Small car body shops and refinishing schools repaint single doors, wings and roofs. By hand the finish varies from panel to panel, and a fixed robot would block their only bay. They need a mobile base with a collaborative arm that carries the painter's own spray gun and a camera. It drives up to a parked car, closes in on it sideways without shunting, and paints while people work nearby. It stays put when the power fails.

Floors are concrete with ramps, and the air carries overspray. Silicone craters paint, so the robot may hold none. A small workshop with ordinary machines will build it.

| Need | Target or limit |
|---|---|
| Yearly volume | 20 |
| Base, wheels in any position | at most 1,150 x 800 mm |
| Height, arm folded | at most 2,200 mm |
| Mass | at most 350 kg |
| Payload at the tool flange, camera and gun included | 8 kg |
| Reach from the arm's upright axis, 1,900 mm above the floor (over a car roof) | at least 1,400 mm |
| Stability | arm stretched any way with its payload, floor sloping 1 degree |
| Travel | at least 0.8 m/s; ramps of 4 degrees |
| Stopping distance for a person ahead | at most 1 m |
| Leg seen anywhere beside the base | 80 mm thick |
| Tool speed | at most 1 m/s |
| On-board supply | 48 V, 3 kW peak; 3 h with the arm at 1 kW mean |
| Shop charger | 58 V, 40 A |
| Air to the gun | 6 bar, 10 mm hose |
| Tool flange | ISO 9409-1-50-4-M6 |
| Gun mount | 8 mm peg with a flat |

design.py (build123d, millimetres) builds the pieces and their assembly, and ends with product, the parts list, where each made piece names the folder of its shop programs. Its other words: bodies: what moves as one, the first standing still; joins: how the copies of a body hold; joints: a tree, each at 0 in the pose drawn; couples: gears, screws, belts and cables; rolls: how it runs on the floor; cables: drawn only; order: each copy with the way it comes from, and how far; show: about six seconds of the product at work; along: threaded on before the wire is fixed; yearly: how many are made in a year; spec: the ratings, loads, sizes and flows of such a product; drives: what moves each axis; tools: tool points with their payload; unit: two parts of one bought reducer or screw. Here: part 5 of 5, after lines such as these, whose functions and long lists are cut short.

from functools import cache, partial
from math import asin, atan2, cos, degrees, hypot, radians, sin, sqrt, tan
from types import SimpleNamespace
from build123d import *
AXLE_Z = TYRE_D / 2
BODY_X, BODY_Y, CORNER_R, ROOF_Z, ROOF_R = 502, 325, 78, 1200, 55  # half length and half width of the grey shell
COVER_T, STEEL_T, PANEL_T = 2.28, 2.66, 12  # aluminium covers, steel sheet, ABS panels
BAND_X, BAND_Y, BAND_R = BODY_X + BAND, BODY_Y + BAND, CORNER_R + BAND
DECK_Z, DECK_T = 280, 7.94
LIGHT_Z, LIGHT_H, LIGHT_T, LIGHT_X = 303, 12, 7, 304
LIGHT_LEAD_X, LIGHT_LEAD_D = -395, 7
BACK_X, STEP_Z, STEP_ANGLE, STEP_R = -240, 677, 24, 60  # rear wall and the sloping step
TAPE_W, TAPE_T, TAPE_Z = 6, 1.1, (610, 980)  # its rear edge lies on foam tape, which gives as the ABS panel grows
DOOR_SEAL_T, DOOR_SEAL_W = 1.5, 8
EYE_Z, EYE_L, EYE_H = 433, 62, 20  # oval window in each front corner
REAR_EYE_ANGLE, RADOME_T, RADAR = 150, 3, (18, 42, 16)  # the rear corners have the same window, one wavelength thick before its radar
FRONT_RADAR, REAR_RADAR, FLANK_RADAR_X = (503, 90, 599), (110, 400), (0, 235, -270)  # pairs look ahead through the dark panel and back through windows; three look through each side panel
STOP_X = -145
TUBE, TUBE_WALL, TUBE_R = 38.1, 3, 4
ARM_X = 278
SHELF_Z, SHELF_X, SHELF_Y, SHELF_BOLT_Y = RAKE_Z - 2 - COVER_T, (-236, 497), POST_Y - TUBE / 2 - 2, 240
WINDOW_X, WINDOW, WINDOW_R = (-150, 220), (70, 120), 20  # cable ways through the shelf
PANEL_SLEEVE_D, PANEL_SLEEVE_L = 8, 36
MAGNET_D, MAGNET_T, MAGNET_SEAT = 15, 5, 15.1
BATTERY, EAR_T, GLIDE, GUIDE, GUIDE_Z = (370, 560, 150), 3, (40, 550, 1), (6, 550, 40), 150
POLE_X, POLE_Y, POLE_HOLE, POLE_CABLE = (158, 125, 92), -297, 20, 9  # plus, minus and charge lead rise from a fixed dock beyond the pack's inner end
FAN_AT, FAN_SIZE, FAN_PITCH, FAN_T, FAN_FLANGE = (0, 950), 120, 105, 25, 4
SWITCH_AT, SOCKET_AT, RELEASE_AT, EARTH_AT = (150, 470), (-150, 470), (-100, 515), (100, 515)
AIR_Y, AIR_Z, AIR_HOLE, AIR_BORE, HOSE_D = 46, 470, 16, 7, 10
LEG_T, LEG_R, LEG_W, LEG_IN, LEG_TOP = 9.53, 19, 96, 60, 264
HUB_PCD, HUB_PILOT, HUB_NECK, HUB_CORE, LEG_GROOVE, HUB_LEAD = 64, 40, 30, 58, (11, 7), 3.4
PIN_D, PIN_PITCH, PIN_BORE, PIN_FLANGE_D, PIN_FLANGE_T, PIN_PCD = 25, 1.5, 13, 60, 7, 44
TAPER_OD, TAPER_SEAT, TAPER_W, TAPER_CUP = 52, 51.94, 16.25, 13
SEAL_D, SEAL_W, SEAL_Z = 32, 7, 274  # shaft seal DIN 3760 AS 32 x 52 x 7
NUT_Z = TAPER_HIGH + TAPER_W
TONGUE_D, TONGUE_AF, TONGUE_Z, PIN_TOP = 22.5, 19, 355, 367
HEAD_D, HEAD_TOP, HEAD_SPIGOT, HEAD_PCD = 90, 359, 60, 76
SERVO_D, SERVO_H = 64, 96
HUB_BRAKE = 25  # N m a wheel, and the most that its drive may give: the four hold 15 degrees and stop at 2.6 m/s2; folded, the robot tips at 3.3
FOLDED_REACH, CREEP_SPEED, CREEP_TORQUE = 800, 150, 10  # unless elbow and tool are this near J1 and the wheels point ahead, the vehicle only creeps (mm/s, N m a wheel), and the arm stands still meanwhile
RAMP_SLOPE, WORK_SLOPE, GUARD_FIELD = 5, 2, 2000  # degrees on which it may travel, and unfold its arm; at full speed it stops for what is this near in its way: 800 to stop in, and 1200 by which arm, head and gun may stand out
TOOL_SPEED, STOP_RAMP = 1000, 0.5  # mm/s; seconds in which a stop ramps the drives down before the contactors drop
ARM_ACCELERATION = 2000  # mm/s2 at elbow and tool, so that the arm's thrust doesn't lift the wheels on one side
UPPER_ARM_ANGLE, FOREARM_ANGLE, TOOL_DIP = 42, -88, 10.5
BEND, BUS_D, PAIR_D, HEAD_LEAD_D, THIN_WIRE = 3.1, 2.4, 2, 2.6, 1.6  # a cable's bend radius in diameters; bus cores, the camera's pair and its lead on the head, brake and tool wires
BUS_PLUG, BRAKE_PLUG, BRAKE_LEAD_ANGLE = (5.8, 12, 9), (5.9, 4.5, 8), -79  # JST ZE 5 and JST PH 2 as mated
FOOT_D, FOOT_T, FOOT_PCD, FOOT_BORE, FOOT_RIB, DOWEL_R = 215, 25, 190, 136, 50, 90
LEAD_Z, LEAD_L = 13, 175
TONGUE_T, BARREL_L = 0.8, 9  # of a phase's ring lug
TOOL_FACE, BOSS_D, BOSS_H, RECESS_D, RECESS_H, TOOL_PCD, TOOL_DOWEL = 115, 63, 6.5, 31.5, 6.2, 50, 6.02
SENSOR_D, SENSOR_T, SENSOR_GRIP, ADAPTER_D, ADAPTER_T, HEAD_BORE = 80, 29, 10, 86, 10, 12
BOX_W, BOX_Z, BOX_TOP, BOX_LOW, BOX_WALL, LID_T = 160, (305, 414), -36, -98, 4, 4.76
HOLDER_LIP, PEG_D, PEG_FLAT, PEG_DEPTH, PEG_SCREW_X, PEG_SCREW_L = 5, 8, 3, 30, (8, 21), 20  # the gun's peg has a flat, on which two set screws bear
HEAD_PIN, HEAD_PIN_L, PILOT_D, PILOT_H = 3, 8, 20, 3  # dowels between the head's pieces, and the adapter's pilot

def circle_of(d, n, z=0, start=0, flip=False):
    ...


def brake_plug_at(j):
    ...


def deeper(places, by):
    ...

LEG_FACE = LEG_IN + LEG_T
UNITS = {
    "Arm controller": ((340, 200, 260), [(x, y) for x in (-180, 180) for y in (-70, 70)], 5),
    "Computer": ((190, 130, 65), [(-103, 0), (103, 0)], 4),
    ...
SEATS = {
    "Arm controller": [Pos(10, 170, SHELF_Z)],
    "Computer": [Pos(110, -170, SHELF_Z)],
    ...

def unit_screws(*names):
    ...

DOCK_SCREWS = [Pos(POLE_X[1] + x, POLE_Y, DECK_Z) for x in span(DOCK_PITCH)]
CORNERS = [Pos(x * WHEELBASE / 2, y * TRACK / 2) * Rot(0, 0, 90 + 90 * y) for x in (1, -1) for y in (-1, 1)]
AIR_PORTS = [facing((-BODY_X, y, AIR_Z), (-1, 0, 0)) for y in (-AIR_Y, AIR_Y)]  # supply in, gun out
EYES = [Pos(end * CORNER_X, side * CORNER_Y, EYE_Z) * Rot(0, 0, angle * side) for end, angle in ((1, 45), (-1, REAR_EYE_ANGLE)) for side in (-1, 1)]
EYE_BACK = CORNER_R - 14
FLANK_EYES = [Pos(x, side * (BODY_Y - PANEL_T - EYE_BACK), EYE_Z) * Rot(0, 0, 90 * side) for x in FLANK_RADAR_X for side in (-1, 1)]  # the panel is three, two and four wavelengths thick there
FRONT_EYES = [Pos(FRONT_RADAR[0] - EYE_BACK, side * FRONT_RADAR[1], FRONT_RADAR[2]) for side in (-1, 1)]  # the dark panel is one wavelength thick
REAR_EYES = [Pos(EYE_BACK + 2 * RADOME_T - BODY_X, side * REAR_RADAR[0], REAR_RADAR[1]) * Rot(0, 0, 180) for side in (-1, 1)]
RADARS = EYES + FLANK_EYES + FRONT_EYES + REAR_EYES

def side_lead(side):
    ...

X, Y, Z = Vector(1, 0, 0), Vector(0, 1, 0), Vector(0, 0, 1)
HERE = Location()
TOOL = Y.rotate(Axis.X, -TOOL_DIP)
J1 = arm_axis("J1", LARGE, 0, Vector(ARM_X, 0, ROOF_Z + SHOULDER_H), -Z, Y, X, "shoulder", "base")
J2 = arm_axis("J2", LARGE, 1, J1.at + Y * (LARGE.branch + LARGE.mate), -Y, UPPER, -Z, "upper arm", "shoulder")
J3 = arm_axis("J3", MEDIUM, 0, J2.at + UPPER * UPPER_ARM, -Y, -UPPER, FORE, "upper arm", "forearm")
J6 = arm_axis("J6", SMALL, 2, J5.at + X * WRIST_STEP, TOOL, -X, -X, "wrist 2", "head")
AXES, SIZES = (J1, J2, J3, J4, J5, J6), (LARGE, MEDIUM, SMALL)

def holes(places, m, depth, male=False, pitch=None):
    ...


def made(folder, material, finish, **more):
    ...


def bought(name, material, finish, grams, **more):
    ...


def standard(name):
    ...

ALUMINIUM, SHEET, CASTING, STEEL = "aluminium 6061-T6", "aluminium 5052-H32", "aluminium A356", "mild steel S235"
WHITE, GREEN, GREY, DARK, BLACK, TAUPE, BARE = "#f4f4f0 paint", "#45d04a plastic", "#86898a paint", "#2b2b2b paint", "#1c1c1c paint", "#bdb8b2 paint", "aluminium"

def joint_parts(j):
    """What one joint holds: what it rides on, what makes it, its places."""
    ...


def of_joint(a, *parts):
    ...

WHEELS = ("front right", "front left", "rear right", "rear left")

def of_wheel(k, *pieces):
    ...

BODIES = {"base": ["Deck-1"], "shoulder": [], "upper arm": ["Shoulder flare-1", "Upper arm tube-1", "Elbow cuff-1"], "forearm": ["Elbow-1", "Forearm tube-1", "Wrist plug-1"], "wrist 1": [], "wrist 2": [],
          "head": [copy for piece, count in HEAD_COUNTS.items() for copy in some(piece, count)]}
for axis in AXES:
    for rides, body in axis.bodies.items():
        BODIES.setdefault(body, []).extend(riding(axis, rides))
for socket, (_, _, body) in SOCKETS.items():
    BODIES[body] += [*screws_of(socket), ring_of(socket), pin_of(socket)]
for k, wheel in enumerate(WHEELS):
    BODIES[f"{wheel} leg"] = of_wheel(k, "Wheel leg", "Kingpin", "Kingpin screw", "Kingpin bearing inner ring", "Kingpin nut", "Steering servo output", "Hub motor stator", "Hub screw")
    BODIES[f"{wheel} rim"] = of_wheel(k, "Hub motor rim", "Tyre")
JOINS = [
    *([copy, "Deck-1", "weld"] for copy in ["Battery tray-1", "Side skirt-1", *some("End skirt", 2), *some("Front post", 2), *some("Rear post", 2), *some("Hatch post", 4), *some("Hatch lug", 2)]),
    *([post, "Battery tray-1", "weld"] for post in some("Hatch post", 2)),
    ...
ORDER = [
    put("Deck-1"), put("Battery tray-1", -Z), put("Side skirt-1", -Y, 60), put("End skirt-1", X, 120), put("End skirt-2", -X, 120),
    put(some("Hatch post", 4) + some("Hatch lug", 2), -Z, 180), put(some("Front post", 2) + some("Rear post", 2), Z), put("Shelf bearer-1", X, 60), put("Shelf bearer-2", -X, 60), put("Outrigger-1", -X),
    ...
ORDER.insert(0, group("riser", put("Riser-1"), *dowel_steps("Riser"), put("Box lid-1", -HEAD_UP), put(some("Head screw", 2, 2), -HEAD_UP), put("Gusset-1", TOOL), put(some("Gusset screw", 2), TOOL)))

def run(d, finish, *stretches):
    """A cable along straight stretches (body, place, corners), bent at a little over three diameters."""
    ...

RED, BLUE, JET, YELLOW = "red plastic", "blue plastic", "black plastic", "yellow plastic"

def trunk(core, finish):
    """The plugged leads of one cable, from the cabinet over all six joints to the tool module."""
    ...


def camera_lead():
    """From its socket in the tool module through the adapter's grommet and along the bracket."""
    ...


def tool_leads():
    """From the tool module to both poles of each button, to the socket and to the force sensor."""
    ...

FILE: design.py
def joint_leads(a):
    """The three phases, each cut to reach only its own terminal, and the brake's lead round the rim of the board."""
    j, body, (x, y) = a.size, a.bodies["case"], a.size.lead_at
    barrel, ease = j.board_back - j.terminal.height - TONGUE_T + BARREL_L, 1.5 * j.lead_d
    phases = [[(k * x, y, j.stack_end - j.overhang), (k * x, y, j.back - ease), (k * j.phase_pitch, j.barrel_y, barrel + ease), (k * j.phase_pitch, j.barrel_y, barrel)] for k in (-1, 0, 1)]
    way, coil, top = X.rotate(Axis.Z, BRAKE_LEAD_ANGLE), j.brake_end + 4, j.board_back - BRAKE_PLUG[2] - 5.5
    rim, plug = way * (j.board_d / 2 + 2), brake_plug_at(j)
    brake = [way * j.brake_d / 2 + Z * coil, rim + Z * coil, rim + Z * top, (*plug, top), (*plug, j.board_back - BRAKE_PLUG[2])]
    return [*(run(j.lead_d, "orange plastic", (body, a.case, phase)) for phase in phases), run(THIN_WIRE, BLUE, (body, a.case, brake))]


def terminal(name, x, y, index=0):
    return tuple((SEATS[name][index] * Pos(x, y, UNITS[name][0][2])).position)


def arch(d, finish, start, end, z, *between):
    """Up from one terminal, across at height z, and down onto the other."""
    return run(d, finish, ("base", HERE, [start, (*start[:2], z), *between, (*end[:2], z), end]))


def to_wall(d, finish, start, z, end, way):
    """Up from a terminal, and level into the back of a unit on a wall."""
    return run(d, finish, ("base", HERE, [start, (*start[:2], z), tuple(Vector(end) - Vector(way) * 60), end]))


def through_shelf(d, finish, start, low, window, high, end):
    return run(d, finish, ("base", HERE, [start, (*start[:2], low), (*window, low), (*window, high), (*end[:2], high), end]))


def hub_leads(k):
    """Three phases of 4 mm2, and on them the brake's and the encoder's cable, lie loose in the kingpin and the leg's groove."""
    corner, top, pitch = CORNERS[k], HEAD_TOP + SERVO_H, HUB_LEAD + 0.1
    start, axis = Vector(terminal("Wheel drive", 0, 55 if k % 2 else -55, k)), corner.position
    way = Vector(axis.X - start.X, axis.Y - start.Y).normalized()
    leads = []
    for across, layer, finish in (*((n, -1, "orange plastic") for n in (-1, 0, 1)), (-0.5, 1, BLUE), (0.5, 1, "grey plastic")):
        x, up = across * pitch, layer * pitch * sin(radians(60)) / 2
        side = Z.cross(way) * x
        over = [start + side - way * up, start + side - way * up + Z * (top + 50 + up - start.Z), axis + side + way * up + Z * (top + 50 + up), axis + side + way * up + Z * (top - 20)]
        bed, drop = LEG_TOP - LEG_GROOVE[1] / 2 + up, LEG_FACE + 10 + up
        down = [(x, up - 0.5, NUT_Z), (x, up - 0.5, bed), (x, drop, bed), (x, drop, AXLE_Z + sqrt((HUB_PILOT / 2 - 0.3) ** 2 - x**2))]
        leads.append(run(HUB_LEAD, finish, ("base", HERE, over), (f"{WHEELS[k]} leg", corner, down)))
    return leads


def wheel_leads(k):
    """Steering servo, both poles of the motor bus, the computer's bus, the safety cable, and 24 V for logic and brake."""
    top, out, drive = HEAD_TOP + SERVO_H, 1 if k % 2 else -1, lambda x, y: terminal("Wheel drive", x, y * out, k)
    x, y, _ = CORNERS[k].position
    guard_way = (WINDOW_X[1] - 22, 8 + 14 * k) if x > 0 else (WINDOW_X[0] + 12 * (k - 2), -12 - 14 * (k - 2))
    return [arch(8, JET, drive(-18 if x > 0 else 18, 55), (x, y - 19 * out, top), top + 28),
            *(arch(5, finish, terminal("Bus block", -18 + 12 * k, -50 + shift), drive(-46, -30 + shift), 372 + 12 * k + shift / 2) for finish, shift in ((RED, 0), (JET, 11))),
            through_shelf(4, BLUE, drive(46, -30), 478 + 7 * k, (WINDOW_X[1] - 5, 8 * k - 38), 660 + 6 * k, terminal("Computer", 85, -30 + 14 * k)),
            through_shelf(6, YELLOW, drive(46, -8), 425 + 8 * k, guard_way, 800 + 8 * k, terminal("Safety controller", 20 - 13 * k, 39)),
            through_shelf(4, RED, drive(46, 14), 358 + 5 * k, (WINDOW_X[1] + 26, 6 * k - 50), 700 + 5 * k, terminal("Branch fuses", 14, -30 - 7 * k))]


def radar_lead(k):
    """From a range sensor up through one of the shelf's windows, to the safety controller."""
    side, high, end = 1 if k % 2 else -1, 764 + 6 * k, terminal("Safety controller", 12 * k - 30, -32)
    way = ([(440, side * 235, EYE_Z + 15), (440, side * 150, 511), (245, side * 44, 511), (245, side * 44, high)],
           [(-435, side * 190, EYE_Z + 25), (-410, side * 165, 512), (-300, side * 165, 512), (-205 + 3 * side, side * 80, 512), (-176, side * 15, 512), (-176, side * 15, high)],
           [(0, side * 230, EYE_Z), (-124, side * 15, 455), (-124, side * 15, high)])[k // 2]
    return run(4, JET, ("base", RADARS[k], [(EYE_BACK - RADAR[0], 0, 0), (EYE_BACK - 40, 0, 0)]), ("base", HERE, [*way, (*end[:2], high), end]))


def radar_link(start, end, back):
    """The radars' bus goes on from one to the next, by a second plug beside the first."""
    plug = lambda eye, other: [eye * Pos(EYE_BACK - depth, 12 if Plane(eye).y_dir.dot(other.position - eye.position) > 0 else -12) for depth in (RADAR[0], back)]
    return run(4, JET, ("base", HERE, [p.position for p in plug(start, end) + plug(end, start)[::-1]]))

def past_shelf(d, finish, start, low, x, high, end):
    """From a unit on the deck up between the shelf's right edge and the panel, to one on the shelf."""
    return through_shelf(d, finish, start, low, (x, -SHELF_Y - 15), high, end)


def light_lead(k, *way):
    """From a light strip along the deck and past the shelf to its fuse."""
    end, x, high = terminal("Branch fuses", -15, -50 + 8 * k), 236 + 5 * k, 640 + 5 * k
    return run(3, JET, ("base", HERE, [*way, (x, -SHELF_Y - 15, way[-1][2]), (x, -SHELF_Y - 15, high), (x, end[1], high), (*end[:2], high), end]))


CONTROLLER_TOP = terminal("Arm controller", 0, 0)[2]
PLUS, MINUS, CHARGE = ((x, POLE_Y, DECK_Z - DECK_T) for x in POLE_X)
PILOT = (45 - BODY_X, SOCKET_AT[0], SOCKET_AT[1] + 10)
# Supply rails
#   48 V, 125 A, 25 mm2: battery, dock, main fuse, isolator; before the contactors to the branch fuses, after both of them to the bus block. Both fuse holders stand behind the right door.
#   Charging, 58 V 40 A, two cores of 25 mm2: the socket's plus to the pack's fused charge pole in the dock, its minus to the bus block.
#     The charger's plug opens the socket's two pilot contacts (yellow) before its poles touch; the safety controller then keeps the wheels' torque off and their brakes shut.
#   Branch fuses, 48 V: converter 10 A; stop lines 2 A; release line 2 A. 24 V, from the converter's 15 A: computer 5 A; safety controller with fan, valve, coils and radars 5 A;
#     the arm controller's logic with the pendant 3 A; the four wheel drives' logic and brakes 5 A; each light strip 1 A. All of these stay on when the contactors are open.
#   Bus block, the motor bus: a 30 A breaker and two cores of 6 mm2 for each wheel drive; for the arm 40 A, which passes 60 A for ten seconds, and 2 x 6 mm2 in one sheath.
#   48 V arm trunk, 21 A on average; the controller holds the peak to 3 kW. It carries the joints' power, not the sum of their phase currents:
#     6 mm2 on XT60 to J1 and J2 (60 A at most), 4 mm2 on XT60 to J3 (31 A), then a 20 A fuse and 2.5 mm2 on XT30 to the wrist (16 A), and 0.75 mm2 to the tool module, which makes 24 V, 1.5 A.
#   The trunk's blue bundle is five single cores: the CAN pair, both stop lines and the release line. The grey one is the camera's twisted pair, 100BASE-T1 with 24 V on it, plugged under every cap.
#     None has a sheath or screen: all are loose, finely stranded FEP cores, and a coil of them before each output flange but J3's takes up the joint's turn.
#   Beyond the fuses each cable has all the cores of its load, and a plug; the harness is tied to the frame, and the hub motors' leads have a braided sleeve under the deck
# Air, 6 bar: right coupling, filter regulator, valve, left coupling. The cup gun and its hose are the painter's, and no part of the robot.
# Cooling air: the fan blows in through a filter, so that the shut cabinet leaks only outward; the outlet has a filter too. Tyres and earth terminal lead static off.
# Loads
#   J1 to J6: motor (three orange leads; 68, 38 and 13 A at peak) and brake (blue lead) on the joint's own drive board, which carries the read heads of both encoders.
#   Hub motors (three orange leads of 4 mm2; 10 A, 25 at peak) with brake (blue) and encoder (grey), and steering servos (black, 3 x 1.5 mm2 and encoder): one wheel drive at each corner, on the computer's bus (blue).
#     A yellow cable joins each wheel drive to the safety controller: two torque-off lines, the brake's release, and the safe bus with the wheel's speed, torque and steering angle.
#   Tool socket, buttons, force sensor and camera lead: the tool module, which passes the camera's pair on to the computer. Service lead, with the reset: the arm controller.
#   Fourteen radars, on seven bus lines to the safety controller: four at the corners, two ahead, two behind and three on each flank. No leg of 70 fits between their fields and the band.
#   Stop button: two channels (yellow) to the safety controller, which shuts the air, makes arm and wheel drives ramp down and watches them do so, then drops stop lines, torque-off lines and both contactors.
#     Either stop line alone takes the torque off a joint and closes its brake; the brakes are fed by the second line, and not by the trunk. Its yellow cable to the arm controller also brings the joint angles.
#   Release button: while it is held, 48 V from its own fuse goes through the safety controller to the release line, which feeds the joints' logic and the one brake chosen on the pendant.
#     If the wheels are chosen, the safety controller lets their drives open the brakes from the 24 V, on level ground only. The motor bus stays dead.
CABLES = [
    *trunk("plus", RED), *trunk("minus", JET), *trunk("bus", BLUE), *trunk("camera", "grey plastic"), camera_lead(),
    *(lead for a in AXES for lead in joint_leads(a)),
    *tool_leads(),
    *(lead for k in range(4) for lead in hub_leads(k) + wheel_leads(k)),
    arch(POLE_CABLE, RED, PLUS, terminal("Main fuse", 0, -28), 728),
    run(9, RED, ("base", HERE, [terminal("Main fuse", 0, 28), (*terminal("Main fuse", 0, 28)[:2], 630), (230, -48, 630), (230, -48, 462), (-380, SWITCH_AT[0] - 4.7, SWITCH_AT[1]), (60 - BODY_X, SWITCH_AT[0] - 4.7, SWITCH_AT[1])])),
    to_wall(9, RED, terminal("Contactor", 0, -16), 485, (60 - BODY_X, SWITCH_AT[0] + 4.7, SWITCH_AT[1]), (-1, 0, 0)),
    arch(9, RED, terminal("Contactor", 0, 16), terminal("Contactor", 0, -16, 1), 395),
    arch(9, RED, terminal("Contactor", 0, 16, 1), terminal("Bus block", 15, 45), 420),
    arch(9, JET, MINUS, terminal("Bus block", 15, 10), 358),
    through_shelf(9, RED, terminal("Contactor", -14, -16), 400, (196, -46), 640, terminal("Branch fuses", 0, 48)),
    past_shelf(4, RED, terminal("Converter", 20, 60), 440, 222, 662, terminal("Branch fuses", 12, 25)),
    past_shelf(5, RED, terminal("Converter", 20, -30), 420, 229, 656, terminal("Branch fuses", 12, -20)),
    arch(4, JET, terminal("Bus block", -15, -25), terminal("Converter", -20, 60), 350),
    to_wall(POLE_CABLE, RED, CHARGE, SOCKET_AT[1] - 12, (45 - BODY_X, SOCKET_AT[0] - 6, SOCKET_AT[1]), (-1, 0, 0)),
    to_wall(POLE_CABLE, JET, terminal("Bus block", -20, 0), SOCKET_AT[1] - 20, (45 - BODY_X, SOCKET_AT[0] + 6, SOCKET_AT[1]), (-1, 0, 0)),
    run(4, YELLOW, ("base", HERE, [PILOT, (-440, *PILOT[1:]), (-170, -50, 500), (-170, -50, 695), (*terminal("Safety controller", -42, 12)[:2], 695), terminal("Safety controller", -42, 12)])),
    through_shelf(12, RED, terminal("Bus block", -12, 28), 440, (-150, 25), 890, terminal("Arm controller", -158, 10)),
    arch(5, RED, terminal("Branch fuses", -12, 10), terminal("Safety controller", 42, -20), 712),
    arch(5, RED, terminal("Branch fuses", -12, -10), terminal("Computer", 85, -50), 690),
    arch(5, RED, terminal("Branch fuses", -14, 24), terminal("Arm controller", 160, -20), 870),
    *(through_shelf(4, YELLOW, terminal("Contactor", 16, 0, k), 506, (232, 10 + 15 * k), 740 + 8 * k, terminal("Safety controller", 35, 25 - 15 * k)) for k in range(2)),
    run(4, YELLOW, ("base", HERE, [(45 - BODY_X, RELEASE_AT[0] - 3, RELEASE_AT[1]), (-380, RELEASE_AT[0] - 3, RELEASE_AT[1]), (-165, -30, 495), (-165, -30, 710),
                                   (*terminal("Safety controller", -35, 25)[:2], 710), terminal("Safety controller", -35, 25)])),
    run(4, RED, ("base", HERE, [(45 - BODY_X, RELEASE_AT[0] + 3, RELEASE_AT[1]), (-380, RELEASE_AT[0] + 3, RELEASE_AT[1]), (-300, -70, 509), (210, 46, 509), (210, 46, 700),
                                (*terminal("Branch fuses", -16, 38)[:2], 700), terminal("Branch fuses", -16, 38)])),
    to_wall(4, "#9acd32 plastic", tuple((unit_screws("Bus block")[1] * Pos(0, 0, 4)).position), EARTH_AT[1], (24 - BODY_X, *EARTH_AT), (-1, 0, 0)),
    run(5, YELLOW, ("base", HERE, [(STOP_X, 0, ROOF_Z - 50), (STOP_X, 0, 960), (*terminal("Safety controller", 0, 0)[:2], 800), terminal("Safety controller", 0, 0)])),
    arch(5, YELLOW, terminal("Safety controller", 0, 30), terminal("Arm controller", -158, -70), 860),
    arch(5, BLUE, terminal("Computer", -85, 10), terminal("Arm controller", -100, -90), 850),
    arch(5, BLUE, terminal("Computer", -85, -15), terminal("Safety controller", 44, 8), 700),
    *(radar_lead(k) for k in range(6)),
    run(4, JET, ("base", HERE, [tuple((FRONT_EYES[0] * Pos(EYE_BACK - RADAR[0], 0)).position), (400, -FRONT_RADAR[1], FRONT_RADAR[2]), (400, -FRONT_RADAR[1], 756),
                                (*terminal("Safety controller", 42, -32)[:2], 756), terminal("Safety controller", 42, -32)])),
    radar_link(*FRONT_EYES, 40), *(radar_link(FLANK_EYES[k % 2], eye, 50) for k, eye in enumerate(FLANK_EYES[2:])), *(radar_link(corner, eye, 45) for corner, eye in zip(EYES[2:], REAR_EYES)),
    run(3, JET, ("base", HERE, [terminal("Safety controller", -35, -10), (*terminal("Safety controller", -35, -10)[:2], 820), (BACK_X + 15, -10, 850), (BACK_X + 15, -10, FAN_AT[1] - FAN_SIZE / 2)])),
    light_lead(0, (LIGHT_T - BAND_X, 0, LIGHT_Z), (-200, 0, LIGHT_Z), (-100, -60, 340)),
    *(light_lead(k, tuple(side_lead(side).position), (LIGHT_LEAD_X, side * 295, LIGHT_Z), (-430, side * 270, 345), (-430, side * 176, 345), (-180, side * 176, 345)) for k, side in ((1, -1), (2, 1))),
    *(run(HOSE_D, "#3a7bd5 plastic", ("base", HERE, [(34 - BODY_X, y, AIR_Z), (WINDOW_X[0], y, AIR_Z), (WINDOW_X[0], y, 790), (*end[:2], 790), end]))
      for y, end in ((-AIR_Y, terminal("Air regulator", -15, -10)), (AIR_Y, terminal("Air valve", 25, 0)))),
    arch(HOSE_D, "#3a7bd5 plastic", terminal("Air regulator", 15, 10), terminal("Air valve", -20, 0), 730),
    arch(4, YELLOW, terminal("Safety controller", 35, -10), terminal("Air valve", 0, -10), 705),
    run(6, JET, ("base", HERE, [(ARM_X - FOOT_D / 2 + 12, 0, ROOF_Z + LEAD_Z), (ARM_X - 48, 0, ROOF_Z + LEAD_Z), (ARM_X - 48, 0, 1040), (120, 85, 950), (120, 85, CONTROLLER_TOP)])),
]

SERVO = "hollow-shaft steering servo 48 V 200 W with strain wave reducer 50 to 1 and absolute encoder, 40 N m"
HUB = f"geared hub motor wheel 48 V 400 W, 20 N m, with spring-applied brake {HUB_BRAKE} N m, encoder and antistatic 250 x 110 block tyre"
SAFETY = (f"safety controller 24 V, two channels, with safe bus and inclinometer, manual reset, set to {TOOL_SPEED} mm/s at the tool, {ARM_ACCELERATION} mm/s2 at elbow and tool, {HUB_BRAKE} N m a wheel, {CREEP_SPEED} mm/s and {CREEP_TORQUE} N m sideways or beyond {FOLDED_REACH} mm of reach, "
          f"slopes of {RAMP_SLOPE} degrees ({WORK_SLOPE} at work), a field of {GUARD_FIELD} mm, and {STOP_RAMP} s of delay")
DRAWER_PLUG = "blind-mate drawer connector 80 V, 2 x 150 A and 50 A, floating by 2, with a pilot contact that switches the pack on"
FILTER = "fan filter 120 with snap-on cover and paint-stop mat with activated carbon"
TAPER = "taper roller bearing 30205, 25 x 52 x 16.25"
MAGNET = f"MAGNET {MAGNET_D}x{MAGNET_T}"
STOP_BUTTON = "emergency stop button 22 mm, 54 mm dome, twist release, 2 NC"


def panel_thread(d):
    return holes([HERE], d, 14, male=True, pitch=1.5)


def nut_thread(d):
    return holes([Pos(0, 0, -COVER_T)], d, 4, pitch=1.5)


PIECES = {
    **{name: made(name.lower().replace(" ", "_"), material, finish) for material, finish, names in (
        (STEEL, BLACK, ("Deck", "Battery tray", "Side skirt", "Battery hatch", "End skirt", "Front post", "Rear post", "Shelf", "Cross tube", "Shelf bearer", "Hatch post", "Hatch lug", "Outrigger", "Top rail", "Mast foot")),
        ("structural steel S355", BLACK, ("Wheel leg",)),
        (STEEL, GREY, ("Arm plate", "Apron")),
        (SHEET, GREY, ("Front surround", "Right pillar", "Left pillar", "Pillar foot", "Pillar stay", "Rear surround", "Rear cover", "Roof")),
        ("ABS", GREY, ("Right panel", "Left panel", "Right door", "Left door")),
        ("ABS", "#2b2b2b plastic", ("Front panel", "Side bar", "Corner window", "Rear window")),
        ("PETG", "#2b2b2b plastic", ("Lower lug", "Upper lug")),
        ("ABS", "#1c1c1c plastic", ("Front sill", "Rear sill", "Right sill", "Left sill")),
        ("rubber EPDM", "black rubber", ("Step mat",)),
        (ALUMINIUM, BARE, ("Steering head",)),
        (ALUMINIUM, "polished aluminium", ("Mast",)),
        (ALUMINIUM, DARK, ("Mast cap",)),
        (ALUMINIUM, TAUPE, ("Foot",)),
        (ALUMINIUM, WHITE, ("Shoulder flare", "Upper arm tube", "Elbow cuff", "Forearm tube", "Wrist plug")),
        (CASTING, WHITE, ("Elbow",)),
        (ALUMINIUM, "#222222 anodised", ("Tool flange", "Adapter", "Bracket", "Top clamp", "Riser", "Gusset", "Box lid", "Camera box", "Gun holder", "Cone", "Gun plate"))) for name in names},
    "Kingpin": made("kingpin", "alloy steel 42CrMo4", "blackened steel", threads=holes([Pos(0, 0, TONGUE_Z - 1)], PIN_D, 11, male=True, pitch=PIN_PITCH)),
    **{f"{j.name} {part}": row[3] for j in SIZES for part, row in joint_parts(j).items()},
    **{f"{j.name} seam ring": made(f"{j.name.lower()}_seam_ring", "rubber EPDM", GREEN) for j in SIZES},
    "Foot ring": made("large_seam_ring", "rubber EPDM", "#bdb8b2 plastic"),
    **{f"{j.name} ring screw": standard(f"ISO10642 M{j.ring_m}x{j.ring_screw}") for j in SIZES},
    **{f"{j.name} clocking pin": standard(f"ISO2338 {j.ring_m}x{j.pin_l}") for j in SIZES},
    **{name: standard(size) for name, size in {
        "Steering head screw": "ISO4762 M6x20", "Kingpin screw": "ISO10642 M6x16", "Servo screw": "ISO4762 M5x18", "Hub screw": "ISO4762 M8x25", "Battery screw": "ISO7380 M6x12", "Hatch screw": "ISO7380 M6x12", "Shelf screw": "ISO7380 M5x12", "Unit screw": "ISO4762 M4x10",
        "Controller screw": "ISO4762 M5x10", "Cover screw": "ISO7380 M4x8", "Rear cover screw": "ISO7380 M5x12", "Mast screw": "ISO4762 M5x12", "Lower lug screw": "ISO4762 M4x25",
        "Shelf nut": "CLINCH M4", "Controller nut": "CLINCH M5", "Cover nut": "CLINCH M4", "Fan screw": "ISO7380 M4x25", "Fan nut": "ISO10511 M4", "Module screw": "ISO4762 M3x10",
        "Dock screw": "ISO4762 M5x16", "Pillar screw": "ISO7380 M4x12", "Stay screw": "ISO7380 M5x12",
        "Upper lug screw": "ISO4762 M5x25", "Panel insert": "INSERT M5x8", "Panel screw": "ISO4762 M5x45", "Door magnet": MAGNET, "Panel magnet": MAGNET, "Foot dowel": "ISO2338 8x20",
        "Tool dowel": "ISO2338 6x12", "Sensor screw": "ISO4762 M6x16", "Adapter screw": "ISO4762 M5x12", "Head screw": "ISO4762 M6x16", "Clamp screw": "ISO4762 M6x45", "Gusset screw": "ISO4762 M4x16",
        "Lid screw": "ISO10642 M4x12", "Camera screw": "ISO4762 M4x8", "Holder screw": "ISO4762 M5x16", "Plate screw": "ISO10642 M6x35", "Gun screw": f"ISO4026 M6x{PEG_SCREW_L}", "Head dowel": f"ISO2338 {HEAD_PIN}x{HEAD_PIN_L}"}.items()},
    "Foot screw": {**standard("ISO4762 M10x45"), "finish": "zinc steel"},
    "Rivet nut": bought("blind rivet nut M5, countersunk head, sheet 0.5-3, steel", "steel", "zinc steel", 1.6, threads=holes([Pos(0, 0, -TUBE_WALL)], 5, 6)),
    "Panel sleeve": bought(f"round spacer {PANEL_SLEEVE_D} x {PANEL_SLEEVE_L} for M5", "steel", "zinc steel", 7.7),
    "Edge guard": bought("self-adhesive edge guard for 3 mm sheet, cut to length", "rubber EPDM", "black rubber", 6),
    "Kingpin bearing outer ring": bought(TAPER, "bearing steel", "steel", 50),
    "Kingpin bearing inner ring": bought(TAPER, "bearing steel", "steel", 100),
    "Kingpin nut": bought("slotted lock nut KM5, M25 x 1.5, self-locking", "steel", "steel", 28, threads=holes([Pos(0, 0, 7)], PIN_D, 7, pitch=PIN_PITCH)),
    "Steering servo": bought(SERVO, "aluminium and steel", "black", 1900),
    "Steering servo output": bought(SERVO, "alloy steel", "steel", 250),
    "Hub motor stator": bought(HUB, "steel and copper", "black", 4200, threads=holes(circle_of(HUB_PCD, 4, -LEG_IN, 45, flip=True), 8, 18)),
    "Hub motor rim": bought(HUB, "aluminium", BLACK, 2300),
    "Tyre": bought(HUB, "rubber NR", "black rubber", 2800),
    "Battery": bought("lithium iron phosphate battery 48 V 100 Ah with protection board, thermistors, fused charge pole and shrouded drawer socket, front plate with ears", "steel case", "#33507a paint", 45000),
    "Battery dock": bought(DRAWER_PLUG, "plastic", "black plastic", 280, threads=holes(deeper(DOCK_SCREWS, DECK_T), 5, 10)),
    "Dock contact": bought(DRAWER_PLUG, "copper", "tin", 60),
    "Guide strip": bought(f"self-adhesive nylon guide strip {GUIDE[2]} x {GUIDE[0]}, cut to length", "nylon", "white plastic", 150),
    "Pillar tape": bought(f"double-sided acrylic foam tape {TAPE_W} x {TAPE_T}, cut to length", "foam", "grey rubber", 2),
    "Adapter grommet": bought(f"slit sealing grommet {HEAD_LEAD_D} in {HEAD_BORE}", "rubber EPDM", "black rubber", 1.2),
    "Glide strip": bought("self-adhesive nylon glide strip 40 x 1, cut to length", "nylon", "white plastic", 25),
    "Deck grommet": bought(f"cable grommet {POLE_CABLE} in {POLE_HOLE}", "rubber EPDM", "black rubber", 4),
    "Kingpin seal": bought(f"shaft seal DIN 3760 AS {SEAL_D} x {TAPER_OD} x {SEAL_W}, with dust lip", "rubber NBR", "black rubber", 14),
    "Door seal": bought(f"self-adhesive foam tape {DOOR_SEAL_W} x {DOOR_SEAL_T}, cut to length", "foam", "grey rubber", 4),
    "Filter cassette": bought(FILTER, "plastic", "black plastic", 60),
    "Filter mat": bought(FILTER, "felt", "dark grey", 8),
    "Branch fuses": bought("covered fuse holder 80 V with two feeds and ten fuses, 1 to 10 A", "plastic and copper", "black plastic", 180),
    "Release button": bought("key-operated push button 22 mm, momentary, 2 NO, 60 V 3 A", "plastic", "black plastic", 60, threads=panel_thread(22)),
    "Earth terminal": bought("bulkhead earthing terminal M16x1.5", "brass", "nickel", 50, threads=panel_thread(AIR_HOLE)),
    "Wheel drive": bought("two-channel servo drive 48 V, 30 A and 15 A, with 24 V logic supply, safe torque off, safe brake output and safe speed monitor, CAN", "aluminium", BARE, 800),
    "Contactor": bought("DC contactor 48 V 150 A, coil 24 V with suppressor and precharge", "plastic and copper", "black plastic", 430),
    "Main fuse": bought("fuse 125 A 80 V in covered holder", "plastic and copper", "black plastic", 150),
    "Bus block": bought("two-pole distribution block 150 A with five electronic breakers, covered", "plastic and copper", "grey plastic", 450),
    "Converter": bought("DC converter 48 V to 24 V, 360 W", "aluminium", BARE, 750),
    "Computer": bought("fanless industrial computer 24 V 60 W with wireless link, CAN, powered 100BASE-T1 camera port and inertial unit", "aluminium", "black", 2000),
    "Safety controller": bought(SAFETY, "plastic", "yellow plastic", 500),
    "Arm controller": bought("motion controller for six axes, 48 V 3 kW, with 24 V logic supply and brake chopper", "steel case", "light grey paint", 12000),
    "Air regulator": bought("filter regulator G1/4, 0.5 to 8 bar, with locking knob", "aluminium", "grey plastic", 420),
    "Air valve": bought("solenoid valve 3/2, G1/4, 24 V 3 W, closed at rest", "aluminium", "black", 240),
    "Air coupling": bought("bulkhead air coupling M16x1.5 for 10 mm tube, 10 bar", "brass", "nickel", 45, threads=panel_thread(AIR_HOLE)),
    "Coupling nut": bought("hex lock nut M16x1.5", "brass", "nickel", 6, threads=nut_thread(AIR_HOLE)),
    "Tool module": bought("potted input and output module, CAN, with converter 48 V to 24 V 1.5 A and sealed sockets for camera and sensor", "epoxy", "black plastic", 50),
    "Range sensor": bought("radar range sensor 60 GHz, 24 V, field 120 degrees, two bus plugs", "plastic", "black plastic", 20),
    "Isolator": bought("battery isolator switch 48 V 150 A, 22 mm", "plastic and copper", "red plastic", 120, threads=panel_thread(22)),
    "Charge socket": bought("charging socket 58 V 40 A with cap and two pilot contacts that the plug opens, 32 mm", "plastic and brass", "black plastic", 90, threads=panel_thread(32)),
    "Socket nut": bought("hex lock nut M32x1.5", "brass", "nickel", 12, threads=nut_thread(32)),
    "Switch nut": bought("hex lock nut M22x1.5", "brass", "nickel", 8, threads=nut_thread(22)),
    "Stop button": bought(STOP_BUTTON, "plastic", "#d0d0d0 plastic", 70, threads=panel_thread(22)),
    "Stop dome": bought(STOP_BUTTON, "plastic", "#7a3a3c plastic", 25),
    "Fan": bought("fan 120 x 25, 24 V 4 W", "plastic", "black plastic", 160),
    "Rear light": bought("LED strip cast in opal polyurethane 7 x 12, 24 V 6 W", "TPU", "white plastic", 80),
    "Side light": bought("LED strip cast in opal polyurethane 7 x 12, 24 V 5 W", "TPU", "white plastic", 72),
    "Service lead": bought("pendant lead with M12 gland and capped plug", "plastic and copper", "#d6d2cc plastic", 70, threads=holes([HERE], 12, 12, male=True, pitch=1.5)),
    "Tool button": bought("panel push button M8, 24 V", "stainless steel", "steel", 5, threads=holes([HERE], 8, 10, male=True, pitch=1)),
    "Tool socket": bought("circular panel socket M8, 8 poles", "brass", "nickel", 8, threads=holes([HERE], 8, 10, male=True, pitch=1)),
    "Force sensor": bought("six-axis force sensor 500 N 40 N m, hollow", "aluminium", "black", 380, threads=holes(circle_of(SENSOR_D - 14, 4, TOOL_FACE + SENSOR_T), 5, 10)),
    "Camera": bought("stereo depth camera 5 W, works out its depth maps itself, 100BASE-T1 link with its supply on the one pair", "aluminium", "dark grey", 250),
    "Camera glass": bought("glass window 20 x 3", "glass", "clear", 2.4),
    "Box plug": bought("blanking plug M12x1.5, head 28", "plastic", "#8c8c8c plastic", 2, threads=holes([HERE], 12, BOX_WALL, male=True, pitch=1.5)),
    "Grommet": bought("cable grommet 3 in 6", "rubber EPDM", "black rubber", 0.2),
    "Hose eye": bought("long eye bolt M4, eye 15", "stainless steel", "steel", 10, threads=holes([HERE], 4, BOX_WALL, male=True)),
}

LINKS = ["base", "shoulder", "upper arm", "forearm", "wrist 1", "wrist 2", "head"]
ELBOW_BEND = UPPER_ARM_ANGLE - FOREARM_ANGLE  # from the straight arm
AXIS_WAYS = (Z, Y, Y, Y, X, TOOL)

product = {
    "name": "Mobile painting workstation",
    "yearly": 20,
    "pieces": PIECES,
    "bodies": BODIES,
    "joins": JOINS,
    "joints": [
        *({"name": a.name, "type": "hinge", "on": LINKS[k], "moves": LINKS[k + 1], "at": tuple(a.at), "axis": tuple(AXIS_WAYS[k]),
           "range": [-165 - ELBOW_BEND, 165 - ELBOW_BEND] if a is J3 else [-360, 360]} for k, a in enumerate(AXES)),
        *({"name": f"{a.name} motor", "type": "hinge", "on": a.bodies["case"], "moves": a.bodies["rotor"], "at": tuple(a.at), "axis": tuple(AXIS_WAYS[k])} for k, a in enumerate(AXES)),
        *({"name": f"{wheel} steering", "type": "hinge", "on": "base", "moves": f"{wheel} leg", "at": tuple(corner.position + Z * DECK_Z), "axis": tuple(Z), "range": [-90, 90]} for wheel, corner in zip(WHEELS, CORNERS)),
        *({"name": f"{wheel} wheel", "type": "hinge", "on": f"{wheel} leg", "moves": f"{wheel} rim", "at": tuple(corner.position + Z * AXLE_Z), "axis": tuple(Y)} for wheel, corner in zip(WHEELS, CORNERS)),
    ],
    "couples": [{"follows": f"{a.name} motor", "drive": a.name, "ratio": a.size.ratio * (1 if a in (J1, J2) else -1), "between": of_joint(a, "wave generator", "reducer output"), "unit": True} for a in AXES],
    # rated is the mean torque that a high-torque reducer of this size allows, peak that of a short stop; the controller keeps the arm off the cabinet, the mast and itself
    "drives": [
        *({"joint": a.name, "by": of_joint(a, "stator", "rotor"), "rated": a.size.rated, "peak": a.size.peak, "speed": a.size.speed, "brake": True} for a in AXES),
        *({"joint": f"{wheel} steering", "by": of_wheel(k, "Steering servo", "Steering servo output"), "rated": 30, "peak": 80, "speed": 180} for k, wheel in enumerate(WHEELS)),
        *({"joint": f"{wheel} wheel", "by": of_wheel(k, "Hub motor stator", "Hub motor rim"), "rated": 20, "peak": 50, "speed": 460, "brake": True} for k, wheel in enumerate(WHEELS)),
    ],
    "tools": [{"on": "Tool flange-1", "at": tuple(J6.at + TOOL * TOOL_FACE), "payload_kg": 8}],
    "rolls": {"along": tuple(X), "wheels": [[f"{wheel} wheel", f"Tyre-{k + 1}"] for k, wheel in enumerate(WHEELS)]},
    "cables": CABLES,
    "order": ORDER,
    "show": [
        {"move": {"roll": 400}, "seconds": 1.2},
        {"move": {"roll": 400, "J1": -35, "J2": -20, "J3": -10, "J4": 30, "J5": 10, "J6": 20, **{f"{wheel} steering": 45 if k in (0, 3) else -45 for k, wheel in enumerate(WHEELS)}}, "seconds": 1.2},
        {"move": {"J1": 25, "J2": -12, "J3": -30, "J4": 42, "J5": -20, "J6": -20}, "seconds": 1.2},
        {"move": {"J1": -35, "J2": 8, "J3": -45, "J4": 37, "J5": 30, "J6": 30, **{f"{wheel} steering": -90 if k in (0, 3) else 90 for k, wheel in enumerate(WHEELS)}}, "seconds": 1.2},
        {"move": {**{a.name: 0 for a in AXES}, **{f"{wheel} steering": 0 for wheel in WHEELS}}, "seconds": 1.2},
    ],
    "spec": {"grams": 310000, "volts": 48, "watts": 3000,
             "flows": [{"of": "air", "bar": 6, "in": tuple(AIR_PORTS[0].position), "out": tuple(AIR_PORTS[1].position), "bore": 6}]},
}
